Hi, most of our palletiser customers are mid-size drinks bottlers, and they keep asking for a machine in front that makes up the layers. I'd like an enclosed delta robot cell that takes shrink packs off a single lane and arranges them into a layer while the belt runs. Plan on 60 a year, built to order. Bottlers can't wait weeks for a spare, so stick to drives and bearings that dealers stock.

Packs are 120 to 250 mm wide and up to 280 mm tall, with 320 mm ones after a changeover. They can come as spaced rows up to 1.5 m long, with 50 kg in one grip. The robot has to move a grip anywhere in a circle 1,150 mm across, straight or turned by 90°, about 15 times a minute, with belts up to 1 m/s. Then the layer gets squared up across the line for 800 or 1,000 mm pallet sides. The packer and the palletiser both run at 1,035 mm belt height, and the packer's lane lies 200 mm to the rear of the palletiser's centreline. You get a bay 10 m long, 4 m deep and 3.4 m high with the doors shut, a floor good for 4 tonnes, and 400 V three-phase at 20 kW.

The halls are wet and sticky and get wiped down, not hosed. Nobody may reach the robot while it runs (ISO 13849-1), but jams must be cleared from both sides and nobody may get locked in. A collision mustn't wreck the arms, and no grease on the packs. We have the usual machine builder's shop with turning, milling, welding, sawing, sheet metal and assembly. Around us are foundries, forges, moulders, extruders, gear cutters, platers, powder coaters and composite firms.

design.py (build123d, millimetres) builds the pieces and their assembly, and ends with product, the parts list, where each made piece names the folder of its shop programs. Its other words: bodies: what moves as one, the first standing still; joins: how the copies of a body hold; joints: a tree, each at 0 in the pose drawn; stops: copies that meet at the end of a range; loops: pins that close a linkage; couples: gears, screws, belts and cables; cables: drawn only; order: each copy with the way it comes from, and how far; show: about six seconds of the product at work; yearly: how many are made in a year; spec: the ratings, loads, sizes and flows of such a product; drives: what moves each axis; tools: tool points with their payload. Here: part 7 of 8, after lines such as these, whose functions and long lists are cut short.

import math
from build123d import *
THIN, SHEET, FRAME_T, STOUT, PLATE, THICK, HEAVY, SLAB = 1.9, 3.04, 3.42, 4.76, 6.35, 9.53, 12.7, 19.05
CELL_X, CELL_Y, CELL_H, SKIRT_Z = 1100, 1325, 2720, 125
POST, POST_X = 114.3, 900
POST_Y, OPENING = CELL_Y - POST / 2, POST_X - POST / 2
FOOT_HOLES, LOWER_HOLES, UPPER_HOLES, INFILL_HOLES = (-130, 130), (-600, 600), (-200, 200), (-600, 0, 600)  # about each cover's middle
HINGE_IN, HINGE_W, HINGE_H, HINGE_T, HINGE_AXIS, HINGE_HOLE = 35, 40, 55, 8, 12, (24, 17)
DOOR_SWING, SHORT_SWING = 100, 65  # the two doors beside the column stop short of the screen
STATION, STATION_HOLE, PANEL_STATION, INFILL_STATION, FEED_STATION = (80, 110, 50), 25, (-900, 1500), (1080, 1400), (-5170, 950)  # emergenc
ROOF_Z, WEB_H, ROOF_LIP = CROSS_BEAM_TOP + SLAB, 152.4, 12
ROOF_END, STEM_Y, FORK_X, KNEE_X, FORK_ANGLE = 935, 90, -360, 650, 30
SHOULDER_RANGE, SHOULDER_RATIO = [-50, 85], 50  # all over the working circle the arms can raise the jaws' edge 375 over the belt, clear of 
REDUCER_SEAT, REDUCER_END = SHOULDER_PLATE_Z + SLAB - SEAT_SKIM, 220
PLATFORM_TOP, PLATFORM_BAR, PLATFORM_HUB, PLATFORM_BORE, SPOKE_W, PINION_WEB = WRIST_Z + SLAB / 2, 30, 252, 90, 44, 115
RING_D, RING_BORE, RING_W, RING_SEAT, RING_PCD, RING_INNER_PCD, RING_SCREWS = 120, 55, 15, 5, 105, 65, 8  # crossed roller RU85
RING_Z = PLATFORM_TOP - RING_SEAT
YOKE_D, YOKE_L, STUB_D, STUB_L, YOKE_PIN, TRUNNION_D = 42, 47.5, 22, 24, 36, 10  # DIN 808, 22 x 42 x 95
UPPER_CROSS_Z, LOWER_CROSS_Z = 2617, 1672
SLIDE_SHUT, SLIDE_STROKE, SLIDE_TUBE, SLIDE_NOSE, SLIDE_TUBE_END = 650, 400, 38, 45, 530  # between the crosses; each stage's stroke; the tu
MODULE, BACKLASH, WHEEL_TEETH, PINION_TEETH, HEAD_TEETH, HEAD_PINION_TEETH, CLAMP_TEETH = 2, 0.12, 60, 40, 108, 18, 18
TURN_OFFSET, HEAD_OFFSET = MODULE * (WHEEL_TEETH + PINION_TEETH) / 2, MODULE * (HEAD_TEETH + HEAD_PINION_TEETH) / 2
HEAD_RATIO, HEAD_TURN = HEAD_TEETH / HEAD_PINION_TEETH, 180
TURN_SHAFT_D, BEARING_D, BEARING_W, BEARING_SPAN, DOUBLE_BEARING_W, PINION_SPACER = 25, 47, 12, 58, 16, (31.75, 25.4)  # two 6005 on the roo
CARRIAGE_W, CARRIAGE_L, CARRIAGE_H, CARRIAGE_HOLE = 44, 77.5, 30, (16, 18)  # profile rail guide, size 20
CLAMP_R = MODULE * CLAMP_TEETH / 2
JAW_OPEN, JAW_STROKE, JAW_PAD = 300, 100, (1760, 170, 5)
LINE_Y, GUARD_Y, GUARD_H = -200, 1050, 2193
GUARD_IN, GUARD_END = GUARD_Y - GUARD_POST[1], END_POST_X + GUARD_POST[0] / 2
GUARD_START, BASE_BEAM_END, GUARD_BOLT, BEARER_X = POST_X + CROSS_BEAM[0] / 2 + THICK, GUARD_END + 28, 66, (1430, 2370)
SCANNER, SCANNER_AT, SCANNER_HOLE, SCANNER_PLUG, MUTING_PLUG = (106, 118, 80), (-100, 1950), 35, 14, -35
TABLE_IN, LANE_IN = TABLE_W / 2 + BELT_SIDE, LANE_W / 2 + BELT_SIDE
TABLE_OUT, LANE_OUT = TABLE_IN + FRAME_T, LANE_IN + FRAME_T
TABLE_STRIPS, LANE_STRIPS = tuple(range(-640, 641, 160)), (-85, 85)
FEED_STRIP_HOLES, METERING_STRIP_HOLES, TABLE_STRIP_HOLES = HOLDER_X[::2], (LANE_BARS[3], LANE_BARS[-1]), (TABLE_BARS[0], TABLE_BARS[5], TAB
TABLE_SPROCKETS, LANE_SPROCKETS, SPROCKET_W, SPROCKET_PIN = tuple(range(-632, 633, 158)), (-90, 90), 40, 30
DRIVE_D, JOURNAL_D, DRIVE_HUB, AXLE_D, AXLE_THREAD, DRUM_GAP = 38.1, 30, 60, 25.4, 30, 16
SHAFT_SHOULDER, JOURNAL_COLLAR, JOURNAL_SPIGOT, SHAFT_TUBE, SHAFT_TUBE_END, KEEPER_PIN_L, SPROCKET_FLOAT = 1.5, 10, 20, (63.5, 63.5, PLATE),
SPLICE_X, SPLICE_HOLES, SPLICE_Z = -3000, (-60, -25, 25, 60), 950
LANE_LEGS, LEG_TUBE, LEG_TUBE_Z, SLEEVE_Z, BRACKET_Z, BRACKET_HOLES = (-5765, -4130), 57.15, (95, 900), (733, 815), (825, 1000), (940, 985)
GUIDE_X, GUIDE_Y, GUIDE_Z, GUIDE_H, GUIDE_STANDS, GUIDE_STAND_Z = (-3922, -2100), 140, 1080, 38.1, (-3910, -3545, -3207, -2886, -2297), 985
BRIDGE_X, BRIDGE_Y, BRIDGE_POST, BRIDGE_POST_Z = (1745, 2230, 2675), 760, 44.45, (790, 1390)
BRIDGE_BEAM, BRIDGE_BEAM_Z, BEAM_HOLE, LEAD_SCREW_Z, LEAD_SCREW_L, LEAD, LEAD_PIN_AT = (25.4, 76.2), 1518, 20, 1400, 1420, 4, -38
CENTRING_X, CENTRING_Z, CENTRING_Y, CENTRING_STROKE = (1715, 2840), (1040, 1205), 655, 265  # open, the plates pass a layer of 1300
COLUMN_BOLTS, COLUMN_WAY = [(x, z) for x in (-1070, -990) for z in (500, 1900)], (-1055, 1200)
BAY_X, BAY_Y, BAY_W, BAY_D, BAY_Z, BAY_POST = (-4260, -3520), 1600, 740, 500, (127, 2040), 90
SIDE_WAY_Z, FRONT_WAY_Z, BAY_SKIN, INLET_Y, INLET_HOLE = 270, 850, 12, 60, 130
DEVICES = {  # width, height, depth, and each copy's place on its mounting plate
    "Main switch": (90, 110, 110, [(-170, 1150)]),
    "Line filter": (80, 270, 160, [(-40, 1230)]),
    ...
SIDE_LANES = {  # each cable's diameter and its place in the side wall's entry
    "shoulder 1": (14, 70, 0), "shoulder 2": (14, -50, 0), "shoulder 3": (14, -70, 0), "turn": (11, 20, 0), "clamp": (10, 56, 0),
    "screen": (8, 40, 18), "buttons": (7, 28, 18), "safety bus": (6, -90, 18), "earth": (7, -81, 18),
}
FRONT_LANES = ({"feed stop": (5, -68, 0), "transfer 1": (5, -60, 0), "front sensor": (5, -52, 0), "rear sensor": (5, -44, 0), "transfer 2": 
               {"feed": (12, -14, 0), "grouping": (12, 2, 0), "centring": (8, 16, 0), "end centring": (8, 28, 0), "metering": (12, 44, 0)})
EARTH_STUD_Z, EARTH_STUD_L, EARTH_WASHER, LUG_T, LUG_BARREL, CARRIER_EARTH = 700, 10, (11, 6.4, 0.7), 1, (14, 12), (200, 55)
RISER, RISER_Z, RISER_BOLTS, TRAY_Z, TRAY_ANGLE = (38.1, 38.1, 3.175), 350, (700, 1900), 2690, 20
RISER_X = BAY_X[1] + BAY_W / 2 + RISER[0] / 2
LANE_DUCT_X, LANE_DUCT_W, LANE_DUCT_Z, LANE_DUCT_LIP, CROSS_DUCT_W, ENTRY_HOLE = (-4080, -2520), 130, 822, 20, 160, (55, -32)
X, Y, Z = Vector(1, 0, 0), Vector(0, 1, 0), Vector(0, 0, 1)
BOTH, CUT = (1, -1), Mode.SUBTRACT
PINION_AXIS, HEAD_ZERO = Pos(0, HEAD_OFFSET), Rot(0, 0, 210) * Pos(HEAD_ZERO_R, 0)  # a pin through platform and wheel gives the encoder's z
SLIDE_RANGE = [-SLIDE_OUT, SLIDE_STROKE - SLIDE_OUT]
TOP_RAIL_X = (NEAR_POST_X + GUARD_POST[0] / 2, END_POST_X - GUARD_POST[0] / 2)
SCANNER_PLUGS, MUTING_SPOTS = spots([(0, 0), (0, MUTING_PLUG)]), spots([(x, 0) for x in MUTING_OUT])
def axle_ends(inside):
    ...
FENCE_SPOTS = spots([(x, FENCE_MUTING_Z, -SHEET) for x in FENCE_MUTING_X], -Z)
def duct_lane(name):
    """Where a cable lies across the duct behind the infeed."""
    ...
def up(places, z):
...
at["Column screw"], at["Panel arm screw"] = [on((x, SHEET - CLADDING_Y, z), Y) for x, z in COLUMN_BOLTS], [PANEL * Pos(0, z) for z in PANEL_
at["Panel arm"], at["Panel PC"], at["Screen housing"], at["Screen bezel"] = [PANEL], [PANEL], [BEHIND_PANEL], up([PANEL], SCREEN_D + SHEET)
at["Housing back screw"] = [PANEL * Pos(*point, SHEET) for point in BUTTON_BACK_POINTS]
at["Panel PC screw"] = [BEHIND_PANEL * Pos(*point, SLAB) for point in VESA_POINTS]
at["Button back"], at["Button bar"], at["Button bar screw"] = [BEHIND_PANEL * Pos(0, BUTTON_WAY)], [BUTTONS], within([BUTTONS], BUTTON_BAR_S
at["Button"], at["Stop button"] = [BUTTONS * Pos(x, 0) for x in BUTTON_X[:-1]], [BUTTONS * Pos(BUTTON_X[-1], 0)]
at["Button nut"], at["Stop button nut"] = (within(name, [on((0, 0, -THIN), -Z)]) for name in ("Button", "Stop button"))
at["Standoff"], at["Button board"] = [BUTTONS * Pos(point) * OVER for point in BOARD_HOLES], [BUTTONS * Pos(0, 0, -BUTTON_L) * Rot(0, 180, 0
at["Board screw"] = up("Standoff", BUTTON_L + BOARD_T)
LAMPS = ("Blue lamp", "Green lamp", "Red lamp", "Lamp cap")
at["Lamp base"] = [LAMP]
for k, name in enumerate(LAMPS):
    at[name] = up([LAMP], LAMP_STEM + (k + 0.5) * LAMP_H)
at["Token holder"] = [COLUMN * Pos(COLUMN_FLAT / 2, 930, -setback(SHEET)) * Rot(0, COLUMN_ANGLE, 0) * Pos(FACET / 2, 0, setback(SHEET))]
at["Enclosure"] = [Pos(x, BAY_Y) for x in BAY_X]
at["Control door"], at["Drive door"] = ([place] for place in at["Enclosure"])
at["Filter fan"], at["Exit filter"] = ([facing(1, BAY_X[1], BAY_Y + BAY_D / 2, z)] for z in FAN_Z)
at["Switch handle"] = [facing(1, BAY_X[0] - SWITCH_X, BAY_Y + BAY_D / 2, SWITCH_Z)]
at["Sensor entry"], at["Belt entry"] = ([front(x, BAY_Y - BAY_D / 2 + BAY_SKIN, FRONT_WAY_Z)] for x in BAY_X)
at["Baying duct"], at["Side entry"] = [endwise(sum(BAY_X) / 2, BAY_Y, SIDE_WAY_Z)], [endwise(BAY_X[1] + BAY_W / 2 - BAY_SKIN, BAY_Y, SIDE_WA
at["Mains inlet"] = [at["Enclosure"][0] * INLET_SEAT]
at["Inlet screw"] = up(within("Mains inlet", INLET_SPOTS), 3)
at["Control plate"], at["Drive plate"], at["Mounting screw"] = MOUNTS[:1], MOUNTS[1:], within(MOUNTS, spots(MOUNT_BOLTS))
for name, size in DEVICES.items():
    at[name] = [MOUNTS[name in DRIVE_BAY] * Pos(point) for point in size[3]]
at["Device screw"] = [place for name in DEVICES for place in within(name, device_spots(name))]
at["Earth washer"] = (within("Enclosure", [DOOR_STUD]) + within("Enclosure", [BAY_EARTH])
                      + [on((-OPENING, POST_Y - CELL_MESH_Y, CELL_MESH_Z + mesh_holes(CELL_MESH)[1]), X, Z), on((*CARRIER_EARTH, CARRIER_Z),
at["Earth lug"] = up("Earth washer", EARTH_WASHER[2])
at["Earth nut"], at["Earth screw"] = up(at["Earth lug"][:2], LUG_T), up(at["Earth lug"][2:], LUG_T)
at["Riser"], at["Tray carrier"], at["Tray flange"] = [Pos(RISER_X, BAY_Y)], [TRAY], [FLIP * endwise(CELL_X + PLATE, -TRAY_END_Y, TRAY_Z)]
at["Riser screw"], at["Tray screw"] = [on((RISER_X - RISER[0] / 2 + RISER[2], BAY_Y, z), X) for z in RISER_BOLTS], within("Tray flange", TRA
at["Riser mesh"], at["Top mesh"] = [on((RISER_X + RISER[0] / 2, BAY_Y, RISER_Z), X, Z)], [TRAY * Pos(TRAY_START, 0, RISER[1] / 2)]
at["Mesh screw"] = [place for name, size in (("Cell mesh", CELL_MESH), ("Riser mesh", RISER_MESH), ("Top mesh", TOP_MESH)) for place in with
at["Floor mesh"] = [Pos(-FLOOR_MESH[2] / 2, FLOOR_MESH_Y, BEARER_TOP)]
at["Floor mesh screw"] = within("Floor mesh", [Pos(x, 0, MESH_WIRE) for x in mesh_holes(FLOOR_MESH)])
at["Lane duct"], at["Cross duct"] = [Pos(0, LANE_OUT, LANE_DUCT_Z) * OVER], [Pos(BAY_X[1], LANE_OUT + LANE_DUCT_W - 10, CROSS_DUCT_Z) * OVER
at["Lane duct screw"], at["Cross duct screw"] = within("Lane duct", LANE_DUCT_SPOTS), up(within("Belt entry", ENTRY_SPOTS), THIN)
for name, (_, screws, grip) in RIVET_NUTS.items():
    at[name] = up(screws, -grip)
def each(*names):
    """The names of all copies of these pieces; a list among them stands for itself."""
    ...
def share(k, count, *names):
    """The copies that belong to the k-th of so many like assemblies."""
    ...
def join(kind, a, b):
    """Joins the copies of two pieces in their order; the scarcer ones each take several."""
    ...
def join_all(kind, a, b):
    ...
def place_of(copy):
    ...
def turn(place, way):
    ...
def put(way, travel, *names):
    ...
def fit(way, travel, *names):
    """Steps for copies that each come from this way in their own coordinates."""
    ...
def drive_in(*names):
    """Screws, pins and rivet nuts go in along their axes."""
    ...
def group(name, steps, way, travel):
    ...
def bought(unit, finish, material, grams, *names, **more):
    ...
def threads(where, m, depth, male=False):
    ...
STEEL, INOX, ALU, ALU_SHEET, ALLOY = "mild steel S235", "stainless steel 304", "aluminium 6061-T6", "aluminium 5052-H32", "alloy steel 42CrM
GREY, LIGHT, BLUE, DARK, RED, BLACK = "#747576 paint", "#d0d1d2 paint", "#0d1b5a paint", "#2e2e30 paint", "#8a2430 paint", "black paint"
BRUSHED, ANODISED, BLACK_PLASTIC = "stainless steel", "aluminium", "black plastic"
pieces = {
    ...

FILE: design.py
    **bought("regenerative supply module 400 V 16 kW", DARK, ALU, 9500, "Supply module"), **bought("double-axis servo inverter 600 V, 2 x 28 A peak, safe stop, safe position and speed, brake outputs", DARK, ALU, 6500, "Inverter"),
    **bought("wire mesh cable tray 200 x 100", BRUSHED, INOX, 4200, "Top mesh"), **bought("wire mesh cable tray 200 x 45", BRUSHED, INOX, 4200, "Riser mesh"),
    **bought("wire mesh cable tray 70 x 90", BRUSHED, INOX, 2200, "Cell mesh"), **bought("wire mesh cable tray 100 x 30", BRUSHED, INOX, 2600, "Floor mesh"),
}
pieces["Column spacer"]["folder"] = "spacer"
for name, where, thickness in (("Muting plate", MUTING_SPOTS, STOUT), ("Fence", FENCE_SPOTS, SHEET)):
    pieces[name]["threads"] = [thread | {"pitch": 1} for thread in threads(where, 12, thickness)]
pieces["Door eye"]["folder"] = pieces["Frame eye"]["folder"] = "strap_eye"
for name, m, thickness in (("Foot plate", 24, SLAB), ("Leg plate", 16, THICK), ("Leg plug", 16, THICK)):
    pieces[name]["threads"] = threads(HERE, m, thickness)
for name, inside, m in (("Lane axle", LANE_IN, 10), ("Table axle", TABLE_IN, 10), ("Return axle", LANE_IN, 8)):
    pieces[name]["threads"] = threads(axle_ends(inside), m, AXLE_THREAD)

POSTS = ["Right post-1", "Left post-1", "Right post-2", "Left post-2"]
END_POSTS, LEGS = [POSTS[0], POSTS[3], POSTS[1], POSTS[2]], ["Right leg-1", "Left leg-1", "Right leg-2", "Left leg-2"]
DOOR_SHEETS, DOOR_PANES, SHAFT_NAMES = each("Cell door", "Guard door"), each("Cell pane", "Guard pane"), each("Lane shaft", "Table shaft")
DOOR_LEAVES, POST_LEAVES = each("Door leaf", "Guard leaf"), sorted(each("Post leaf", "Short post leaf", "Guard post leaf", "Short guard post leaf"), key=lambda copy: LEAVES.index(place_of(copy)))
BELT_NAMES, SPROCKETS = ("feed", "metering", "grouping"), [share(0, 2, "Sprocket"), share(1, 2, "Sprocket"), each("Table sprocket")]
SPROCKET_PINS = [share(0, 2, "Sprocket pin"), share(1, 2, "Sprocket pin"), each("Keeper pin")]
FLOATING = {f"sprocket {k + 1}": [SPROCKETS[2][k], SPROCKET_PINS[2][k]] for k, y in enumerate(TABLE_SPROCKETS) if y}
SHAFT_PIECES = [SHAFT_NAMES[:1], SHAFT_NAMES[1:2], each("Table shaft", "End journal", "Drive journal")]
DRUMS, AXLES, TIED_STANDS = each("Lane drum", "Table drum"), each("Lane axle", "Table axle"), ["Stand-1", "Stand-3"]
LINTEL_NAMES, FOOT_COVERS = [copy for copy in each("Header") for _ in BOTH] + each("Top rail"), ["Foot cladding-3", "Foot cladding-1", "Column cladding-1", "Foot cladding-2"]
LANE_FRAMES = lambda xs: [f"{side} {'feed' if x < SPLICE_X else 'metering'} frame-1" for x in xs for side in ("Front", "Rear")]
SHROUD_NAMES = ["Shroud-1", "Notched shroud-1", *each("Shroud")[1:]]
RIVETED = {
    "Door nut": DOOR_SHEETS, "Hinge nut": "Near post", "Lock nut": LINTEL_NAMES, "Header nut": each("Long beam")[::2], "Base panel nut": each("Long beam")[1::2],
    "End wall nut": [f"Upper cladding-{k}" for k in (4, 1, 2, 3) for _ in UPPER_HOLES] + [copy for copy in FOOT_COVERS for _ in FOOT_HOLES] + [f"Lower cladding-{k}" for k in (3, 2) for _ in INFILL_HOLES],
    "End panel nut": [f"End post-{k}" for k in (2, 1, 4, 3)], "Narrow frame nut": "End post", "Guard nut": "Table beam",
    "Stand nut": ["Bearer-3", "Table beam-2", "Table beam-1", "Bearer-1", "Bearer-2", "Bearer-4"], "Bracket nut": LANE_FRAMES(LANE_LEGS), "Rail stand nut": LANE_FRAMES(GUIDE_STANDS),
    "Shroud nut": [f"Bridge head-{2 * k + n}" for k in range(3) for n in (2, 1, 1, 2)], "Column nut": "Column back", "Panel arm nut": "Column stripe", "Button bar nut": "Button back",
    "Tray nut": ["End header-2"], "Mesh nut": each("Riser", "Tray carrier"), "Window nut": "Top rail", "Floor mesh nut": each("Table beam")[::-1],
}
JAWS, PLATES = ("front jaw", "rear jaw"), ("front plate", "rear plate")

bodies = {
    "frame": POSTS,
    **{f"arm {k + 1}": share(k, 3, "Reducer output", "Arm hub", "Hub screw", "Arm tube", "Elbow head", "Elbow pin", "Elbow ball", "Elbow screw", "Hub dowel", "Hub pin", "Head pin", "Nose pin") for k in range(3)},
    **{f"rotor {k + 1}": share(k, 3, "Motor rotor", "Reducer sun") for k in range(3)},
    **{f"rod {k + 1}": share(k, 6, "Rod tube", "Rod fitting", "Rod end") for k in range(6)},
    "platform": each("Platform", "Outer ring", "Outer ring screw", "Wrist ball", "Wrist screw", "Pinion outer ring", "Gear pan", "Needle bearing", "Pan dowel", "Pan screw", "Slip ring cap", "Slip ring", "Slip ring screw")
    + share(1, 2, "Bearing retainer", "Retainer screw"),
    "head": each("Inner ring", "Inner ring screw", "Head shaft", "Head magnet", "Magnet screw", "Cone pin", "Cone seat", "Seat ring", "Tether eye", "Tether screw", "Head switch", "Switch nut",  # the coupling is drawn seated
                 "Slip ring rotor", "Slip ring sleeve", "Carrier", "Tool screw", "Tool dowel", "Rail", "Rail screw", "Jaw stop", "Rack guide", "Rack guide screw", "Shaft block", "Shaft bush", "Shaft block screw",
                 "Clamp motor", "Clamp motor screw", "Motor bush", "Motor washer", ["Earth washer-6", "Earth lug-6", "Earth screw-4"]),
    "head pinion": each("Head pinion", "Pinion inner ring", "Needle race", "Pinion spacer", ["Yoke-2", "Yoke pin-2"]),
    "turn pinion": each("Turn output", "Turn pinion", "Pinion washer", "Pinion screw"),
    "turn shaft": each("Turn shaft", "Turn wheel", "Wheel pin", "Turn inner ring", ["Yoke-1", "Yoke pin-1"]),
    "upper cross": ["Cross-1"], "lower cross": ["Cross-2"],
    "slide tube": each("Slide tube", ["Inner yoke-1"]), "slide sleeve": each("Slide sleeve"), "slide bar": each("Slide bar", ["Inner yoke-2"]),
    "line shaft": each("Line shaft", "Clamp pinion", "Clamp pin", "Clamp output"),
    **{name: share(k, 2, "Jaw", "Jaw pad", "Jaw screw", "Jaw link", "Jaw block", "Block screw", "Carriage", "Carriage screw", "Rack", "Rack screw") for k, name in enumerate(JAWS)},
    **{f"{name} shaft": [*SHAFT_PIECES[k], *[copy for copy in SPROCKETS[k] + SPROCKET_PINS[k] if not any(copy in pair for pair in FLOATING.values())],
                         *each("Bearing insert", "Insert screw")[k::3], *share(k, 3, "Belt output", "Output pin")] for k, name in enumerate(BELT_NAMES)},
    **FLOATING,
    **{f"{name} idler": [DRUMS[k]] for k, name in enumerate(BELT_NAMES)},
    **{f"transfer {k + 1}": share(k, 2, "Transfer roller") for k in range(2)},
    **{f"return roller {k + 1}": share(k, 2, "Return roller") for k in range(2)},
    **{name: share(k, 2, "Lead screw", "Centring output", "Lead pin") for k, name in enumerate(("lead screw", "end lead screw"))},
    **{name: [copy for n in range(k, 6, 2) for copy in share(n, 6, "Hanger", "Hanger screw", "Saddle", "Saddle screw", "Bridge carriage")] + [copy for n in (k, k + 2) for copy in share(n, 4, "Lead nut", "Lead nut screw")]
       + share(k, 2, "Centring plate", "Centring screw", "Shutter", "Shutter screw") for k, name in enumerate(PLATES)},
    **{f"door {k + 1}": share(k, 8, DOOR_SHEETS, DOOR_PANES, DOOR_LEAVES, "Door leaf screw", "Door nut", "Door eye", "Handle bar", "Handle end", "Handle screw", "Lock actuator", "Actuator screw")
       + share(k, 2, "Door bumper") for k in range(8)},
}

joins = [
    # MAG fillet welds of the portal, the roof beam and the robot base
    *join("weld", "Foot plate", POSTS), *join("weld", "Post cap", POSTS), *join("weld", "Gusset", POSTS), *join("weld", "Gusset", each("Long beam")[::2]),
    *join("weld", each("Long beam")[::2], POSTS), *join("weld", each("Long beam")[1::2], POSTS), *join("weld", "Roof bearer", END_POSTS), *join("weld", "Table beam", END_POSTS),
    *join("weld", "Roof pad", ["Roof bearer-2", "Roof bearer-1", "Roof bearer-1"]),
    *join_all("weld", each("Outer web", "Crotch web"), each("Roof bottom", "Roof top")),
    *join("weld", "Shoulder plate", "Robot base"), *join("weld", "Shoulder rib", "Robot base"), *join("weld", "Shoulder rib", "Shoulder plate"), *join("weld", "Buffer pad", "Robot base"),
    # TIG welds of the guard frames, legs, bridges, column and tray carrier
    *join("weld", "Guard flange", "Base beam"), *join("weld", each("Bearer")[::2], "Base beam"), *join("weld", each("Bearer")[1::2], "Base beam"),
    *join("weld", "Near post", "Base beam"), *join("weld", "End post", "Base beam"), *join("weld", "Top rail", "Near post"), *join("weld", "Top rail", "End post"),
    *join("weld", each("Cross rail")[::2], "Near post"), *join("weld", each("Cross rail")[1::2], "End post"), *join("weld", "Post plug", each("Near post", "End post")),
    *join("weld", "Duct", each("Post plug")[1:8:2]), *join("weld", "Lock pad", "Top rail"), *join("weld", LEGS, "Base beam"), *join("weld", "Leg plate", LEGS),
    *join("weld", "Leg plug", "Leg tube"), *join("weld", "Leg sleeve", "Leg tube"), *join("weld", "Leg brace", "Leg sleeve"), *join("weld", "Leg bracket", "Leg tube"),
    *join("weld", each("Drive journal", "End journal"), "Table shaft"),  # dressed flush, so that the sprockets slide over
    *join("weld", "Stand tie", TIED_STANDS), *join("weld", "Fence", ["Guide rail-2"]), *join("weld", "Post collar", "Bridge post"), *join("weld", "Bridge head", "Bridge post"),
    *join("weld", "Tie bar", share(0, 3, "Post collar")), *join("weld", "Tie bar", share(1, 3, "Post collar")),
    *join("weld", each("Column back", "Column cap", "Column stripe"), "Column shell"), *join("weld", each("Riser", "Tray flange"), "Tray carrier"), *join("weld", "Cross duct", "Lane duct"),
    *join("weld", "Guard floor", "Base beam"), *join("weld", "Guard floor", each("Bearer")[::2]), *join("weld", "Guard floor", each("Bearer")[1::2]),
    *join("weld", "Long barrier", ["End post-4"]), *join("weld", "Short barrier", ["End post-3"]), *join("weld", "Outfeed barrier", each("End post")[:2]),
    *join("weld", each("Door pad")[:8], "Base beam"), *join("weld", "Muting plate", [SHROUD_NAMES[k] for k in MUTING_SHROUDS]),
    *join("weld", "Door eye", DOOR_SHEETS), *join("weld", "Frame eye", LINTEL_NAMES), *join("weld", each("Door pad")[8:], "Sill"),  # 309L filler on the mild steel
    # Epoxy in the carbon tubes; elastic adhesive on glass, pads and trims
    *join("glue", "Arm tube", "Arm hub"), *join("glue", "Arm tube", "Elbow head"), *join("glue", "Elbow pin", "Elbow head"), *join("glue", "Rod fitting", "Rod tube"),
    *join("glue", DOOR_PANES, DOOR_SHEETS), *join("glue", "Narrow pane", "Narrow frame"), *join("glue", "Jaw pad", "Jaw"), *join("glue", "Sill grip", "Sill"), *join("glue", "Cladding tag", ["Lower cladding-1"]),
    *join("glue", "Screen bezel", "Panel PC"), *join("glue", "Token holder", "Column shell"), *join("glue", "Roof shield", ["Outer web-1"]),
    *join("glue", "Door bumper", each("Cell door")[:2]), *join("glue", "Post bumper", each("End post")[::3]), *join("glue", "Tie mount", each("Base beam")[::3]),
    # Press fits
    *join("press", "Turn outer ring", "Turn housing"), *join("press", "Turn inner ring", "Turn shaft"), *join("press", "Wheel pin", "Turn shaft"),
    *join("press", "Pinion outer ring", "Platform"), *join("press", "Pinion inner ring", "Head pinion"), *join("press", "Slip ring sleeve", "Head shaft"),
    *join("press", "Base dowel", "Robot base"), *join("press", "Hub dowel", "Reducer output"), *join("press", "Hub pin", "Arm hub"), *join("press", "Head pin", "Elbow head"), *join("press", "Nose pin", "Elbow head"),
    *join("glue", "Cone pin", "Head shaft"), *join("press", "Cone seat", "Seat ring"), *join("magnet", "Seat ring", "Head magnet"),
    *join("press", "Needle bearing", "Gear pan"), *join("press", "Needle race", "Head pinion"), *join("press", "Pan dowel", "Platform"),
    *join("press", "Case dowel", "Robot base"), *join("press", "Yoke pin", "Yoke"), *join("press", "Tool dowel", "Carrier"), *join("press", "Clamp pin", "Line shaft"), *join("press", "Shaft bush", "Shaft block"),
    *join("press", "Anchor plate", "Cell foot"),  # the foot sits tight on the plate's peg; the floor anchor, which keeps the plate from turning, isn't drawn
    *join("press", "Motor rotor", "Reducer sun"),  # keyed, and drawn tight by the reducer's clamping hub
    *join("press", "Sprocket pin", "Lane shaft"), *join("press", "Keeper pin", "Table sprocket"), *join("press", share(4, 9, "Keeper pin"), "Table shaft"), *join("press", "Output pin", each("Lane shaft", "Drive journal")),
    *join("press", "Stand tie cap", "Stand tie"), *join("press", "Leg cap", "Leg tube"), *join("press", "Bridge post cap", "Bridge post"), *join("press", "Lead pin", "Lead screw"), *join("press", "Standoff", "Button bar"),
    *[pair for name, hosts in RIVETED.items() for pair in join("crimp", name, hosts)],  # set with a rivet tool, which folds them behind the wall
    *join("snap", each("Feed wear strip", "Metering wear strip", "Table wear strip"), each("Feed strip", "Metering strip", "Table strip")),
    *join("snap", each("Filter fan", "Exit filter"), "Drive door"), *join("snap", "Frame plug", "Front feed frame"), *join("solder", each("Button", "Stop button"), "Button board"),
]


def joint(name, kind, fixed, moves, place, axis=Z, **more):
    return {"name": name, "type": kind, "on": fixed, "moves": moves, "at": place.position, "axis": turn(place, axis), **more}


CLAMP_TURN = math.degrees(JAW_STROKE / CLAMP_R)
SWINGS = [SHORT_SWING if k in SHORT_DOORS else DOOR_SWING for k in range(8)]

# The platform works inside a circle of 1300, from the gripping height, 150 under its drawn one, to 185 over it, or 165 at the rear edge, where the cardan shaft's joints would pass 45 degrees; one shoulder alone can't use its whole range. From the motors' safe encoders, the safety controller
# keeps it in that space, follows the jaws' four corners, and stops the robot while they are still a stopping distance from any door, post or guard.
joints = [
    *[joint(f"shoulder {k + 1}", "hinge", "frame", f"arm {k + 1}", place * Pos(0, 0, 87), range=SHOULDER_RANGE) for k, place in enumerate(SHOULDERS)],
    *[joint(f"rotor {k + 1}", "hinge", "frame", f"rotor {k + 1}", place * Pos(0, 0, REDUCER_END + 12)) for k, place in enumerate(SHOULDERS)],
    *[joint(f"elbow {k + 1}", "ball", f"arm {k // 2 + 1}", f"rod {k + 1}", place) for k, place in enumerate(ELBOWS)],
    joint("wrist", "ball", "rod 1", "platform", WRISTS[0]),
    joint("head", "hinge", "platform", "head", Pos(0, 0, RING_Z + RING_W / 2)),
    joint("head pinion", "hinge", "platform", "head pinion", PINION_AXIS * Pos(0, 0, PLATFORM_TOP - DOUBLE_BEARING_W / 2)),
    joint("turn", "hinge", "frame", "turn shaft", BASE * Pos(0, 0, -BEARING_W / 2), range=[side * HEAD_TURN * HEAD_RATIO for side in WALLS]),
    joint("turn pinion", "hinge", "frame", "turn pinion", TURN_DRIVE),
    joint("upper trunnion", "hinge", "turn shaft", "upper cross", at["Cross"][0], X), joint("tube trunnion", "hinge", "upper cross", "slide tube", at["Cross"][0], Y),
    joint("telescope", "slide", "slide tube", "slide sleeve", up("Slide tube", SLIDE_TUBE_END)[0], range=SLIDE_RANGE),
    joint("inner telescope", "slide", "slide sleeve", "slide bar", up("Slide sleeve", SLIDE_SHUT - YOKE_L)[0], range=SLIDE_RANGE), joint("bar trunnion", "hinge", "slide bar", "lower cross", at["Cross"][1], Y),
    joint("clamp", "hinge", "head", "line shaft", LINE, range=[-CLAMP_TURN, CLAMP_TURN]),
    *[joint(name, "slide", "head", name, at["Carriage"][2 * k], WALLS[k] * turn(at["Carriage"][2 * k], Y), range=[-JAW_STROKE, JAW_STROKE]) for k, name in enumerate(JAWS)],
    *[joint(f"{name} belt", "hinge", "frame", f"{name} shaft", SHAFTS[k]) for k, name in enumerate(BELT_NAMES)],
    *[joint(f"{name} idler", "hinge", "frame", f"{name} idler", IDLERS[k]) for k, name in enumerate(BELT_NAMES)],
    *[joint(name, "slide", "grouping shaft", name, place_of(sprocket), range=[-SPROCKET_FLOAT, SPROCKET_FLOAT], holds_by="load") for name, (sprocket, _) in FLOATING.items()],  # the belt moves them as it grows
    joint("centring", "hinge", "frame", "lead screw", LEAD_AXES[0], range=[0, 360 * CENTRING_STROKE / LEAD]), joint("end centring", "hinge", "frame", "end lead screw", LEAD_AXES[1]),
    *[joint(f"transfer {k + 1}", "hinge", "frame", f"transfer {k + 1}", place) for k, place in enumerate(at["Transfer roller"])],
    *[joint(f"return roller {k + 1}", "hinge", "frame", f"return roller {k + 1}", place) for k, place in enumerate(at["Return roller"])],
    *[joint(name, "slide", "frame", name, at["Bridge carriage"][2 * k], Y, range=[0, CENTRING_STROKE]) for k, name in enumerate(PLATES)],
    *[joint(f"door {k + 1}", "hinge", "frame", f"door {k + 1}", LEAVES[2 * k] * Pos(0, 0, HINGE_AXIS), Y, range=[0, SWINGS[k]], holds_by="hand") for k in range(8)],
]
loops = [
    *[{"between": [f"rod {k + 1}", "platform"], "type": "ball", "at": place.position, "axis": turn(place, Z)} for k, place in enumerate(WRISTS) if k],
    *[{"between": ["lower cross", "head pinion"], "at": [side * 17, HEAD_OFFSET, LOWER_CROSS_Z], "axis": X} for side in BOTH],
]
couples = [
    *[{"follows": f"rotor {k + 1}", "drive": f"shoulder {k + 1}", "ratio": SHOULDER_RATIO, "between": share(k, 3, "Reducer sun", "Reducer output"), "unit": True} for k in range(3)],
    {"follows": "head", "drive": "head pinion", "ratio": -1 / HEAD_RATIO, "between": ["Head shaft-1", "Head pinion-1"]},
    {"follows": "turn pinion", "drive": "turn", "ratio": -WHEEL_TEETH / PINION_TEETH, "between": ["Turn pinion-1", "Turn wheel-1"]},
    *[{"follows": name, "drive": "clamp", "ratio": math.radians(CLAMP_R), "between": [f"Rack-{2 * k + 1}", "Clamp pinion-1"]} for k, name in enumerate(JAWS)],
    *[{"follows": f"{name} idler", "drive": f"{name} belt", "between": [DRUMS[k], share(1, 2, SPROCKETS[k])[0]], "belt": f"{name.capitalize()} belt-1"} for k, name in enumerate(BELT_NAMES)],
    *[{"follows": f"return roller {k + 1}", "drive": "metering belt", "between": [roller, SPROCKETS[1][1]], "belt": "Metering belt-1", "crossed": True}  # they lie on the belt's outer face
      for k, roller in enumerate(each("Return roller"))],
    *[{"follows": name, "drive": "centring", "ratio": LEAD / 360, "between": [f"Lead nut-{k + 1}", "Lead screw-1"], "unit": True} for k, name in enumerate(PLATES)],
    {"follows": "end centring", "drive": PLATES[0], "ratio": 360 / LEAD, "between": ["Lead screw-2", "Lead nut-3"], "unit": True},  # its own motor turns it, in step with the first
]
stops = [stop for k in range(8) for stop in (
    {"joint": f"door {k + 1}", "at": 0, "between": [max(share(k, 8, "Lock actuator"), key=lambda copy: place_of(copy).position.Z), f"Door lock-{k + 1}"]},
    {"joint": f"door {k + 1}", "at": SWINGS[k], "between": [DOOR_SHEETS[k], POST_LEAVES[2 * k]]})]
stops += [{"joint": name, "at": end * SPROCKET_FLOAT, "between": [pin, "Table shaft-1"]} for name, (_, pin) in FLOATING.items() for end in BOTH]
# Peak torques are the inverters' limits.
drives = [
    *[{"joint": f"shoulder {k + 1}", "by": share(k, 3, "Motor stator", "Motor rotor"), "rated": 760, "peak": 950, "speed": 360, "brake": True} for k in range(3)],
    {"joint": "turn", "by": each("Turn motor", "Turn output"), "rated": 44, "peak": 75, "speed": 2160, "brake": True},  # at the roof shaft; the head gets 260 and 450 N m at 360 degrees a second
    {"joint": "clamp", "by": each("Clamp motor", "Clamp output"), "rated": 18.5, "peak": 22, "speed": 1125, "brake": True},
    *[{"joint": f"{name} belt", "by": share(k, 3, "Belt motor", "Belt output"), "rated": 120, "peak": 200, "speed": 980} for k, name in enumerate(BELT_NAMES)],
    *[{"joint": f"transfer {k + 1}", "by": share(k, 2, "Transfer axle", "Transfer roller"), "rated": 0.45, "peak": 1, "speed": 4200} for k in range(2)],
    *[{"joint": name, "by": [f"{name.capitalize()} motor-1", f"Centring output-{k + 1}"], "rated": 2.2, "peak": 6, "speed": 3600} for k, name in enumerate(("centring", "end centring"))],
]

# ---------------------------------------------------------------- order of assembly

def earth_steps(*numbers):
    """Washer, lug, and a nut on the doors' studs or a screw at the other earth points."""
    return [step for n in numbers for step in fit(Z, 20, [f"Earth washer-{n}"]) + fit(Z, 20, [f"Earth lug-{n}"]) + fit(Z, 20, [each("Earth nut", "Earth screw")[n - 1]])]


def station_steps(k):
    return fit(Z, 30, share(k, 6, each("Stop station", "Escape station"))) + drive_in(share(k, 6, "Station screw"))


def portal_steps():
    end_frame = lambda k: (put(Z, 200, share(k, 2, END_POSTS)) + put(-Z, 50, [f"Foot plate-{POSTS.index(post) + 1}" for post in share(k, 2, END_POSTS)])
                           + put(Z, 50, [f"Post cap-{POSTS.index(post) + 1}" for post in share(k, 2, END_POSTS)]) + put(BOTH[k] * X, 200, share(k, 2, "Roof bearer", "Table beam")))
    welded = (group("right end frame", end_frame(0), X, 200) + group("left end frame", end_frame(1), -X, 200) + fit(-Y, 200, "Long beam")
              + put(-Z, 100, "Gusset") + put(Z, 50, "Roof pad"))
    feet = [step for k in range(4) for step in group(f"cell foot {k + 1}", put(Z, 50, share(k, 4, "Anchor plate", "Cell foot", "Cell spindle")) + put(Z, 120, share(k, 4, "Cell nut")), -Z, 100)]
    return group("portal", welded + feet, Z, 100) + fit(Z, 120, "Cell mesh") + drive_in(each("Mesh screw")[:4], "Header nut", "Base panel nut", "Guard nut", "Floor mesh nut") + earth_steps(5)


def robot_steps():
    roof = put(Z, 50, "Roof bottom") + put(Z, 200, "Outer web", "Crotch web") + put(Z, 100, "Roof top")
    base = put(Z, 50, "Robot base") + put(-Z, 200, "Shoulder plate") + put(-Z, 200, "Shoulder rib") + put(Z, 50, "Buffer pad")
    bearings = (put(Z, 50, "Turn housing") + put(Z, 80, share(0, 2, "Turn outer ring", "Turn inner ring")) + put(Z, 80, "Bearing spacer") + put(Z, 40, share(1, 2, "Turn outer ring", "Turn inner ring"))
                + put(-Z, 130, "Turn shaft"))
    case = put(Z, 50, "Turn case") + put(Z, 80, "Turn motor", "Turn output") + drive_in("Turn motor screw") + put(-Z, 50, "Turn pinion") + put(-Z, 20, "Pinion washer") + drive_in("Pinion screw")
    base += (group("turn bearings", bearings, -Z, 100) + drive_in("Housing screw") + put(Z, 60, ["Bearing retainer-1"]) + drive_in(share(0, 2, "Retainer screw")) + put(Z, 60, "Turn wheel") + drive_in("Wheel pin", "Case dowel", "Base dowel")
             + group("turn drive", case, Z, 80) + drive_in("Case screw") + fit(Z, 30, "Buffer") + put(-Z, 40, "Yoke", "Cross", "Inner yoke", "Slide tube", "Slide sleeve", "Slide bar") + drive_in(["Yoke pin-1"]))
    for k, place in enumerate(SHOULDERS):
        arm = (put(Z, 50, share(k, 3, "Arm hub")) + put(turn(place, X), 100, share(k, 3, "Arm tube")) + put(turn(place, X), 100, share(k, 3, "Elbow head")) + put(turn(place, Z), 280, share(k, 3, "Elbow pin"))
               + drive_in(*[share(k, 3, pin) for pin in ("Hub pin", "Head pin", "Nose pin")]))
        base += (put(turn(place, Z), 60, share(k, 3, "Reducer housing", "Reducer output", "Reducer sun", "Reducer bearing", "Reducer seal")) + drive_in(share(k, 3, "Reducer screw"), share(k, 3, "Hub dowel"))
                 + group(f"upper arm {k + 1}", arm, turn(place, -Z), 20) + drive_in(share(k, 3, "Hub screw")))
    for k, place in enumerate(SHOULDERS):
        base += put(turn(place, Z), 60, share(k, 3, "Motor housing", "Motor stator", "Motor rotor", "Motor bearing", "Motor brake", "Motor encoder")) + drive_in(share(k, 3, "Motor screw"))
    steps = group("roof beam", roof, Z, 300) + drive_in("Roof bolt") + group("robot base", base, -Z, 450) + drive_in("Base bolt")
    for k, place in enumerate(RODS):
        rod = put(Z, 50, share(k, 6, "Rod tube"))
        for n, ball, way in ((2 * k + 1, "Wrist", turn(place, -Z)), (2 * k + 2, "Elbow", turn(place, Z))):
            rod += group(f"rod head {n}", put(Z, 50, [f"Rod fitting-{n}"]) + put(way, 40, [f"Rod end-{n}", f"{ball} ball-{k + 1}"]), way, 70)
        steps += group(f"forearm {k + 1}", rod, turn(ARMS[k // 2], X), 60) + drive_in(share(k, 6, "Elbow screw"))
    wheel, pan = put(Z, 50, "Head shaft") + fit(Z, 20, "Cone pin"), put(Z, 50, "Gear pan") + put(Z, 50, "Needle bearing")
    platform = (put(Z, 50, "Platform") + put(Z, 40, "Pinion outer ring", "Pinion inner ring") + put(Z, 20, ["Bearing retainer-2"]) + drive_in(share(1, 2, "Retainer screw")) + put(-Z, 70, "Head pinion") + put(Z, 40, "Pinion spacer")
                + put(Z, 40, "Outer ring", "Inner ring") + put(Z, 20, "Slip ring cap") + drive_in("Outer ring screw") + group("head wheel", wheel, -Z, 80) + drive_in("Inner ring screw")
                + put(Z, 80, "Slip ring", "Slip ring rotor", "Slip ring sleeve") + drive_in("Slip ring screw") + put(-Z, 50, "Head magnet") + drive_in("Magnet screw")
                + put(-Z, 20, "Needle race") + drive_in("Pan dowel") + group("gear pan", pan, -Z, 60) + drive_in("Pan screw") + put(-Z, 20, share(0, 2, "Tether eye")) + drive_in("Tether screw"))
    return steps + group("head", platform, -Z, 100) + drive_in("Wrist screw", ["Yoke pin-2"]) + group("gripper", gripper_steps(), -Z, 80)


def gripper_steps():
    coupling = (put(Z, 50, "Carrier") + put(Z, 30, "Tool dowel") + put(-Z, 50, "Head switch") + fit(Z, 25, "Switch nut") + group("seat ring", put(Z, 50, "Seat ring") + put(Z, 20, "Cone seat"), Z, 40)
                + put(-Z, 20, share(1, 2, "Tether eye")) + drive_in("Tool screw") + put(-Z, 20, "Motor bush") + put(Z, 20, "Motor washer"))
    block_on = lambda k, way, travel: group(f"shaft block {k + 1}", put(Z, 50, share(k, 3, "Shaft block")) + fit(Z, 30, share(k, 3, "Shaft bush")), way, travel)
    line = (put(Z, 50, "Line shaft") + block_on(1, X, 380) + put(X, 160, "Clamp motor", "Clamp output") + block_on(0, -X, 80) + block_on(2, X, 80) + fit(Z, 50, "Clamp pinion") + drive_in("Clamp pin"))
    steps = (coupling + earth_steps(6) + group("line shaft", line, -Z, 80) + drive_in("Shaft block screw", "Clamp motor screw")
             + put(X, 120, each("Rack")[::2]) + put(-X, 120, each("Rack")[1::2]) + fit(X, 120, "Rack guide") + drive_in("Rack guide screw"))
    for k in range(2):
        steps += put(-Z, 60, share(k, 2, "Rail"), each("Carriage")[k::2])
    covered = [copy for copy in each("Rail screw") if abs(abs(place_of(copy).position.Y) - at["Carriage"][-1].position.Y) < CARRIAGE_L / 2 + 5]
    steps += drive_in([copy for copy in each("Rail screw") if copy not in covered]) + fit(Z, 20, "Jaw stop")
    steps += [step | {"aside": {copy: [0, WALLS[k // 2] * 120, 0] for k, copy in enumerate(each("Carriage"))}} for step in drive_in(covered)]
    return (steps + put(-Z, 60, "Jaw block") + drive_in("Carriage screw") + put(-Z, 80, "Jaw link") + drive_in("Block screw", "Rack screw")
            + put(-Z, 160, "Jaw") + drive_in("Jaw screw") + fit(-Z, 30, "Jaw pad"))


def foot_steps(k):
    return group(f"foot {k + 1}", put(Z, 50, share(k, 8, "Foot", "Spindle")) + put(Z, 100, share(k, 8, "Foot nut")), -Z, 80)


def guard_steps():
    steps = (put(Z, 50, "Floor mesh") + drive_in("Floor mesh screw") + fit(Z, 150, "Foot cladding", "Lower cladding", "Upper cladding") + group("column cladding", column_steps(), -Y, 150)
             + drive_in("Cladding screw", "End wall nut") + fit(Z, 80, "End header", "End skirt"))
    for k, end in enumerate(BOTH):
        steps += group(f"infill {k + 1}", put(Z, 50, share(k, 2, "End infill")) + station_steps(2 + 2 * k), end * X, 120)
    steps += drive_in("End wall screw", "Tray nut")
    for k, place in enumerate(GUARDS):
        own = lambda *names: share(k, 2, *names)
        plugs = share(k, 2, each("Post plug")[:8], each("Post plug")[8:])
        frame = (put(Z, 100, own("Base beam")) + put(turn(place, -X), 50, own("Guard flange")) + put(Z, 100, own("Bearer")) + put(-Z, 120, own("Guard floor")) + fit(Z, 100, own(LEGS)) + put(-Z, 50, own("Leg plate"))
                 + put(Z, 200, own("Near post", "End post")) + put(Z, 100, own("Top rail", "Cross rail")) + put(Z, 50, plugs[::2], own("Lock pad", each("Door pad")[:8])) + put(-Z, 50, plugs[1::2]) + put(-Z, 50, own("Duct"))
                 + put(turn(place, X), 80, *(("Outfeed barrier",), ("Long barrier", "Short barrier"))[k]) + put(-Z, 30, own(each("Frame eye")[4:]))
                 + foot_steps(2 * k) + foot_steps(2 * k + 1))
        steps += group(f"guard frame {k + 1}", frame, turn(place, X), 250)
    return steps + drive_in("Guard bolt", "Stand nut", "Hinge nut", "End panel nut", "Narrow frame nut", "Window nut")


def belt_steps():
    def shaft(k):
        sprockets = [step for copy in SPROCKETS[k] for step in put(Y, 1700 if k == 2 else 550, [copy])]
        return group(f"{BELT_NAMES[k]} drive shaft", put(Z, 50, [SHAFT_NAMES[k]]) + fit(Z, 20, SHAFT_PIECES[k][1:]) + sprockets + drive_in(SPROCKET_PINS[k]), Y, 60)

    def side_frame(word, k, rear):
        """A side frame takes its bearing first, since the screws go in from the belt's side."""
        n, frame = k + 3 * rear, f"{('Front', 'Rear')[rear]} {word} frame"
        steps = put(Z, 50, frame) + put(WALLS[rear] * Y, 30, share(n, 6, each("Capped bearing", "Open bearing"), "Bearing insert")) + drive_in(share(n, 6, "Bearing screw"))
        if frame == "Rear feed frame":
            steps += station_steps(3)
        return group(frame.lower(), steps, Y, 240)

    def motor(k):
        own = lambda *names: share(k, 3, *names)
        swing = {"turn": {"at": SHAFTS[k].position, "axis": Y, "angle": 60}} if k == 2 else {}  # with its tail raised, it passes the guard's post
        return put(Y, 40, own("Torque spacer")) + [put(Y, 140, own("Belt motor", "Belt output"))[0] | swing] + drive_in(own("Output pin"), own("Torque screw"))

    stands, bolts, on_table = each("Stand"), each("Stand bolt"), len(TABLE_STRIPS) * len(TABLE_STRIP_HOLES)
    table = (side_frame("outfeed", 2, 0) + put(Z, 50, "Front cell frame") + put(Y, 60, "Table bar", "Table return", "Table tie") + put(Y, 60, AXLES[2:], DRUMS[2:]) + shaft(2) + put(Y, 60, "Rear cell frame") + side_frame("outfeed", 2, 1)
             + group("tied stands", put(-Y, 30, TIED_STANDS) + put(Y, 30, "Stand tie") + fit(Z, 20, "Stand tie cap"), -Y, 100) + fit(Z, 60, [copy for copy in stands[:-2] if copy not in TIED_STANDS], "Tracking holder") + drive_in("Table screw", each("Sensor screw")[4:], each("Axle screw")[4:], each("Tie screw")[2:]) + fit(Z, 25, each("Insert screw")[2::3]) + put(Z, 40, "Table strip") + drive_in(each("Strip screw")[-on_table:]))
    lane = (side_frame("feed", 0, 0) + side_frame("metering", 1, 0) + put(Y, 60, "Lane bar", "Lane return", "Lane tie") + [step for k in range(2) for step in put(Y, 60, share(k, 2, "Return axle", "Return roller"))]
            + put(Y, 60, AXLES[:1], DRUMS[:1]) + put(Y, 60, AXLES[1:2], DRUMS[1:2]) + shaft(0) + shaft(1)
            + put(Y, 60, each("Transfer axle", "Transfer roller")[::2]) + put(Y, 60, each("Transfer axle", "Transfer roller")[1::2]) + side_frame("feed", 0, 1) + side_frame("metering", 1, 1) + put(Z, 120, "Splice")
            + fit(Z, 60, "Bar holder", stands[-2:], "Sensor post", "Sensor rod", "Frame plug")
            + drive_in("Lane screw", each("Sensor screw")[:4], "Splice screw", each("Axle screw")[:4], each("Tie screw")[:2], "Transfer screw", "Bracket nut", "Rail stand nut")
            + fit(Z, 25, each("Insert screw")[::3], each("Insert screw")[1::3]) + motor(0) + put(Z, 40, "Feed strip", "Metering strip") + drive_in(each("Strip screw")[:-on_table]))
    for k in range(2):
        own = lambda *names: share(k, 2, *names)
        legs = put(Z, 50, own("Leg tube")) + put(Z, 200, own("Leg sleeve")) + put(-Z, 40, own("Leg plug")) + put(X, 60, own("Leg brace")) + put(Z, 120, own("Leg bracket"))
        legs += put(Z, 120, own("Leg cap")) + foot_steps(4 + 2 * k) + foot_steps(5 + 2 * k)
        lane += group(f"infeed legs {k + 1}", legs, -Z, 200)
    steps = group("grouping table", table, Z, 10) + group("infeed", lane + drive_in("Bracket screw"), Z, 10)  # each slides in from its end, between the barriers
    steps += fit(-Y, 60, "Clamp block") + [step for k in range(6) for step in drive_in(share(k, 6, "Clamp block screw"))]
    steps += fit(-X, 60, "Stand shim") + put(Z, 15, "Stand washer") + drive_in(bolts) + put(Z, 30, "Feed wear strip", "Metering wear strip", "Table wear strip")
    for k, place in enumerate(at["Rail stand"]):
        own = lambda *names: share(k, len(at["Rail stand"]), *names)
        steps += put(turn(place, Z), 60, own("Rail stand", "Rail clamp")) + drive_in(own("Rail stand screw"))
    steps += motor(1) + motor(2) + [{"put": each(f"{name.capitalize()} belt"), "in_place": "wound"} for name in BELT_NAMES]  # laid round and closed with a hinge pin
    steps += put(Z, 60, ["Guide rail-1"]) + group("rear guide", put(Z, 50, ["Guide rail-2"]) + put(Y, 30, "Fence"), Z, 60) + drive_in("Guide screw")
    for k, sensor in enumerate(share(1, 2, "Muting sensor")):
        steps += group(f"muting sensor {k + 1}", put(Y, 30, [sensor]) + put(-Y, 20, share(k, 4, "Muting nut")), Y, 150)
    return steps + fit(Z, 30, "Sensor") + fit(-Z, 15, "Sensor nut")


def bridge_steps():
    steps = []
    for name, members in (("front posts", (0, 2)), ("rear posts", (1, 3)), ("front end post", (4,)), ("rear end post", (5,))):
        own = lambda piece: [copy for k in members for copy in share(k, 6, piece)]
        posts = put(Z, 50, own("Bridge post")) + put(Z, 400, own("Post collar")[::2]) + put(Z, 250, own("Post collar")[1::2]) + put(Z, 60, own("Bridge head"))
        steps += group(name, posts + (put(WALLS[members[0]] * Y, 30, share(members[0], 2, "Tie bar")) if len(members) > 1 else []), Z, 260)
    steps += drive_in("Post set screw", "Shroud nut") + fit(Z, 20, "Bridge post cap")
    for k in range(3):
        beam, driven, ends = put(Z, 50, share(k, 3, "Bridge beam")), k < 2, list(enumerate(WALLS, 2 * k))
        for n, side in ends:
            screws, carriages = share(n, 6, "Bridge rail screw"), share(n, 6, "Bridge carriage")
            beam += put(-Z, 60, share(n, 6, "Bridge rail"), carriages) + drive_in(screws[4:])
            beam += [step | {"aside": {copy: [0, -side * CENTRING_STROKE, 0] for copy in carriages}} for step in drive_in(screws[:4])]
            beam += put(-Z, 60, share(n, 6, "Saddle")) + drive_in(share(n, 6, "Saddle screw"))
        if driven:
            own = lambda *names: share(k, 2, *names)
            beam += (put(-Z, 60, own("Motor bracket")) + drive_in(own("Motor bracket screw")) + put(Y, 60, own(each("Centring motor", "End centring motor"), "Centring output"))
                     + drive_in(own("Centring motor screw")) + put(Y, 1470, own("Lead screw")) + drive_in(own("Lead pin")))
        for n, side in ends:
            hanger = put(side * Y, 100, share(n, 6, "Hanger"))
            if driven:
                hanger = group(f"hanger {n + 1}", hanger + fit(Z, 60, share(n, 4, "Lead nut")) + drive_in(share(n, 4, "Lead nut screw")), side * Y, 100)
            beam += hanger + drive_in(share(n, 6, "Hanger screw"))
        steps += group(f"bridge beam {k + 1}", beam, Z, 250)
    steps += drive_in("Beam screw") + fit(Z, 60, "Centring plate") + drive_in("Centring screw")
    for k, half in enumerate(SHROUD_NAMES):
        plates = [plate for plate, n in zip(each("Muting plate"), MUTING_SHROUDS) if n == k]
        welded = [{"group": f"shroud {k + 1}", "steps": put(Z, 50, [half]) + fit(X, 30, plates)}, {"put": [f"@shroud {k + 1}"], "path": [turn(SHROUDS[k], Z) * 100, Z * 400]}]
        steps += welded if plates else fit(Z, 100, [half])
    return steps + drive_in("Shroud screw") + put(Z, 30, share(0, 2, "Muting sensor"))


def skin_steps():
    steps = [step for k, place in enumerate(at["Header"]) for step in group(f"header {k + 1}", put(Z, 50, share(k, 2, "Header")) + put(-Z, 30, share(k, 2, each("Frame eye")[:4])), turn(place, Z), 120)]
    steps += [step for k, place in enumerate(at["Sill"]) for step in group(f"sill {k + 1}", put(Z, 50, share(k, 2, "Sill")) + put(Z, 30, share(k, 2, each("Door pad")[8:])), turn(place, Z), 120)]
    steps += (fit(Z, 120, "Base panel") + drive_in("Header screw", "Base panel screw", "Sill screw", "Lock nut") + fit(Z, 50, "Sill grip", "Cladding tag")
              + fit(-Y, 60, each("Door lock")[:8]) + drive_in(each("Lock screw")[:16]) + fit(Z, 30, "Tie mount", "Post bumper", "Roof shield"))
    for k in range(8, 16):
        steps += fit(-Y, 60, share(k, 16, "Door lock")) + drive_in(share(k, 16, "Lock screw"))
    for k, place in enumerate(at["End panel"]):
        panel = put(Z, 50, share(k, 2, "End panel")) + fit(Z, 20, share(k, 2, "Scanner")) + drive_in(share(k, 2, "Scanner screw")) + station_steps(k)
        steps += group(f"end panel {k + 1}", panel, turn(place, Z), 60)
    steps += (drive_in("End panel screw") + put(-X, 30, "Long pane", "Short pane") + put(-Y, 330, "Outfeed pane") + put(Y, 330, "Motor pane")
              + [step for pane in (slice(0, 8), slice(8, 10), slice(10, 12)) for step in drive_in(each("Mouth screw")[pane])] + fit(X, 450, "Shutter") + drive_in("Shutter screw"))
    for k, place in enumerate(at["Narrow frame"]):
        steps += group(f"window {k + 1}", put(Z, 50, share(k, 4, "Narrow frame")) + fit(-Z, 40, share(k, 4, "Narrow pane")), turn(place, Z), 60)
        screws = share(k, 4, "Narrow frame screw")
        steps += [{"put": screws, "path": [turn(place_of(screws[0]), Z) * 21, turn(place, -Z) * 100]}] + drive_in(share(k, 4, "Window screw"))
    for k, place in enumerate(DOORS):
        out, own = turn(place, Z), lambda *names: share(k, 8, *names)
        door = put(out, 50, own(DOOR_SHEETS)) + put(-out, 30, own("Door eye")) + drive_in(own("Door nut")) + put(out, 30, own("Handle bar", "Handle end")) + drive_in(own("Handle screw")) + put(-out, 50, own(DOOR_PANES))
        door += put(-out, 40, own("Lock actuator")) + drive_in(own("Actuator screw"))
        for n in (2 * k, 2 * k + 1):
            door += put(out, 30, [DOOR_LEAVES[n], POST_LEAVES[n]])
        steps += group(f"door leaf {k + 1}", door + drive_in(own("Door leaf screw")), out, 60)
    return steps + drive_in("Post leaf screw") + fit(Z, 20, "Door bumper")


def column_steps():
    spacers, sleeves = each("Column spacer"), each("Cable sleeve")
    column = (put(Z, 50, "Column shell") + put(-Y, 30, "Column stripe") + put(Y, 40, "Column back") + put(-Z, 30, ["Column cap-1"]) + put(Z, 30, ["Column cap-2"])
              + drive_in("Column nut", "Panel arm nut") + put(Z, 40, "Lamp base", *LAMPS) + fit(Z, 30, "Token holder"))
    buttons = put(Z, 50, "Button bar") + put(-Y, 40, "Standoff") + put(-Y, 40, "Button", "Stop button") + put(Y, 50, "Button nut", "Stop button nut") + put(Y, 50, "Button board") + drive_in("Board screw")
    panel = (put(Z, 50, "Panel arm") + put(-Y, 40, "Screen housing", "Button back") + drive_in("Housing back screw", "Button bar nut") + put(-Y, 70, "Panel PC") + drive_in("Panel PC screw") + put(-Y, 30, "Screen bezel")
             + group("button bar", buttons, -Y, 70) + drive_in("Button bar screw"))
    return (put(Y, 50, "Column cladding") + station_steps(5) + put(-Y, 40, spacers[:4], sleeves[:1]) + group("column", column, -Y, 100) + drive_in("Column screw")
            + put(-Y, 40, spacers[4:], sleeves[1:]) + group("operator panel", panel, -Y, 100) + drive_in("Panel arm screw"))


def cabinet_steps():
    steps = put(Y, 300, ["Enclosure-1"], "Sensor entry") + put(X, 100, ["Enclosure-2"], "Baying duct", "Side entry", "Belt entry")
    steps += put(Y, 500, "Control plate", "Drive plate") + drive_in("Mounting screw")
    steps += [step for copy in each(*DEVICES) for step in put(Y, 500, [copy])] + drive_in("Device screw") + earth_steps(3, 4)
    for k, door in enumerate(("Control door", "Drive door")):
        steps += group(door.lower(), put(Y, 50, door) + earth_steps(k + 1), Y, 50)
    steps += put(Y, 350, "Switch handle") + put(Y, 130, "Filter fan", "Exit filter") + fit(Z, 30, "Mains inlet") + drive_in("Inlet screw")
    steps += group("ducts", put(Z, 50, "Lane duct") + put(Z, 30, "Cross duct"), -Z, 400) + drive_in("Lane duct screw", "Cross duct screw")
    gallows = put(Z, 50, "Riser") + put(Z, 50, "Tray carrier") + put(X, 30, "Tray flange") + drive_in("Mesh nut")
    return steps + group("tray frame", gallows, Y, 300) + drive_in("Riser screw", "Tray screw") + fit(Z, 80, "Riser mesh", "Top mesh") + drive_in(each("Mesh screw")[4:])


# ---------------------------------------------------------------- cables

def cable(d, *way, finish="light grey rubber"):
    """A cable through these corners, bent at five diameters. A body's name among them carries the corners that follow it."""
    body, corners = "frame", []
    for item in way:
        if isinstance(item, str):
            body = item
        else:
            corners.append((body, Vector(item)))
    spans = [b - a for (_, a), (_, b) in zip(corners, corners[1:])]
    through = [[*corners[0], spans[0].normalized()]]
    for (body, corner), come, go in zip(corners[1:], spans, spans[1:]):
        back = min(5 * d * math.tan(math.radians(come.get_angle(go) / 2)), 0.49 * come.length, 0.49 * go.length)
        through += [[body, corner + span.normalized() * reach, span.normalized()] for span, reach in ((come, -back), (go, back))]
    return {"d": d, "finish": finish, "through": through + [[*corners[-1], spans[-1].normalized()]]}


def lead(name, k, end, shift=0, out=75):
    """The first two corners of a cable that leaves a device's upper (1) or lower (-1) terminal."""
    _, h, d, _ = DEVICES[name]
    terminal = (at[name][k] * Pos(shift, end * (h / 2 - 16), d + 12)).position
    return [terminal, terminal + Y * out]


def patch(d, start, end, **more):
    """A wire between two terminals of one bay."""
    y = max(start[1].Y, end[1].Y)
    return cable(d, start[0], (start[1].X, y, start[1].Z), (end[1].X, y, end[1].Z), end[0], **more)


def to_duct(start, y, z):
    """From a terminal down to the level of the side slots."""
    out = start[1]
    return [*start, (out.X, out.Y, 560), (out.X, BAY_Y + y, 400), (out.X, BAY_Y + y, SIDE_WAY_Z + z)]


def across(d, start, y, z, end, **more):
    """From the control bay through the duct to the drive bay."""
    return cable(d, *to_duct(start, y, z), *to_duct(end, y, z)[::-1], **more)


def overhead(start, name):
    """From a terminal through the side entry, up the riser and along the tray, to above the cell's end wall."""
    _, lane, layer = SIDE_LANES[name]
    y, rise = BAY_Y + lane, RISER_X + RISER[0] / 2 + 24
    along = lambda x: (x, y - (x - rise) * math.tan(math.radians(TRAY_ANGLE)), TRAY_LEVEL)
    return [*to_duct(start, lane, layer), (rise, y, SIDE_WAY_Z + layer), along(rise), along(-CELL_X + 70)]


def roof_lane(start, name, z):
    """On over the roof bearer and down onto its inner face, where it is tied, so far above the motors' plugs."""
    way = overhead(start, name)
    y = way[-1][1]
    return way[:-1] + [(-POST_X, y - 47, TRAY_LEVEL), (BEARER_LANE, y - 100, TRAY_LEVEL), (BEARER_LANE, y - 260, PLUG_Z + z)]


def on_lip(start, name, z, side, x, layer=0):
    """On along the bearer, up to the roof beam, and along its web on the lower lip as far as x."""
    y, level = STEM_Y + 8, ROOF_Z + HEAVY + 7 + layer
    return roof_lane(start, name, z) + [(BEARER_LANE, 90 + side * 210, PLUG_Z + z), (-780, side * 200, level), (-700, side * y, level), (FORK_X - 2, side * y, level),
                                        (x, side * (y + 1 + (x - FORK_X) * math.tan(math.radians(FORK_ANGLE))), level)]


def service_side(start, name, *rest):
    """From a terminal through the entry that faces the line, and through the cross duct into the duct behind the infeed. The control bay's cables are first tied along the cabinet's front."""
    bay = int(name in FRONT_LANES[1])
    d, shift, _ = FRONT_LANES[bay][name]
    out, x, lane, y, high = start[1], BAY_X[bay] + shift, BAY_X[1] + shift, BAY_Y - BAY_D / 2 - 20, FRONT_WAY_Z + 110 + shift
    across_front = [(x, y, FRONT_WAY_Z), (x, y, high), (lane, y, high), (lane, y, FRONT_WAY_Z)] * (not bay)
    return cable(d, *start, (out.X, out.Y, 1080), (x, out.Y, FRONT_WAY_Z + 80), (x, out.Y, FRONT_WAY_Z), *across_front, (lane, LANE_OUT + 2 * LANE_DUCT_W, FRONT_WAY_Z), (lane, duct_lane(name), FRONT_WAY_Z), *rest)


def in_duct(name, x):
    """Down to the floor of the duct behind the infeed, and along it as far as x."""
    y, way = duct_lane(name), math.copysign(1, x - BAY_X[1])
    return [(BAY_X[1] + way * CROSS_DUCT_W, y, FRONT_WAY_Z), (BAY_X[1] + way * 2 * CROSS_DUCT_W, y, DUCT_FLOOR), (x, y, DUCT_FLOOR)]


def into_guard(name):
    """From the duct's end through the notch in the pane."""
    return in_duct(name, LANE_DUCT_X[1] - 90) + [(x, duct_lane(name), FRONT_WAY_Z) for x in (LANE_DUCT_X[1] - 10, -GUARD_END + 70)]


def on_bearers(name, y, x):
    """On inside the guard, along the end bearer to y, then over the bearers and through the floor tray as far as x."""
    along = -BEARER_X[1] + (LANE_OUT + LANE_DUCT_W / 2 - duct_lane(name)) / 2
    return into_guard(name) + [(along, duct_lane(name) + 90, LOW_RUN), (along, y, LOW_RUN), (x, y, LOW_RUN)]


def to_column(start, name, x, shift):
    """Along the cell's end wall, down inside the cladding and into the column."""
    way, y = overhead(start, name), -POST_Y - shift
    return way[:-1] + [(x, way[-1][1], TRAY_LEVEL), (x, way[-1][1] - 150, PLUG_Z), (x, y, PLUG_Z), (COLUMN_WAY[0], y, COLUMN_WAY[1] + 300), (COLUMN_WAY[0], y, COLUMN_WAY[1] + shift)]


def lug(k, out=60):
    """The first two corners of a wire that leaves an earth lug: control door, drive door, control bay, drive bay, portal, gripper."""
    return [(at["Earth lug"][k] * Pos(LUG_BARREL[0], 0, LUG_BARREL[1] + reach)).position for reach in (0, out)]


def on_panel(name, k, x, y, z):
    return (at[name][k] * Pos(x, y, z)).position


def mouth_cables(k):
    """From a guard's door lock along its rails to the back of the scanner, and from there to the stop station."""
    end, back, (_, h, _) = BOTH[k], on_panel("Scanner", k, 0, 0, -SCANNER_PLUG), SCANNER
    start, inside = lock(5 + 2 * k, end) + Z * 12, end * (TOP_RAIL_X[1] - 5)
    y = start.Y - math.copysign(8, start.Y)
    stop = [on_panel("Scanner", k, 0, -h / 2, 15), on_panel("Stop station", k, -PANEL_STATION[0] + SCANNER_AT[0], 150, 8), on_panel("Stop station", k, 0, 150, 8), on_panel("Stop station", k, 0, STATION[1] / 2, 8)]
    return [cable(6, start, (inside, y, start.Z), (inside, back.Y, start.Z), (inside, back.Y, back.Z), back), cable(6, *stop)]


def muting_cable(n):
    """From a sensor inside the guard up the end panel to the scanner's back. From one outside, round the field on the service side and up to the scanner's flank."""
    k, apart = n // 4, 2.5 * BOTH[n % 2]
    tail, out = (on_panel("Muting sensor", n, 0, 0, z) for z in (50, (215, 85)[k] + apart))
    if abs(tail.X) < GUARD_END:
        socket, rise = (on_panel("Scanner", k, 0, MUTING_PLUG + apart, z) for z in (-SCANNER_PLUG, -80))
        return cable(4, tail, out, (rise.X, out.Y, out.Z), (rise.X, out.Y, rise.Z), rise, socket)
    socket = on_panel("Scanner", k, BOTH[k] * SCANNER[0] / 2, apart, 24)
    way = [out] if k else [out, Vector(out.X, LINE_Y + BRIDGE_Y + apart, out.Z)]
    return cable(4, tail, *way, (socket.X, way[-1].Y, out.Z), (socket.X, way[-1].Y, socket.Z), socket)
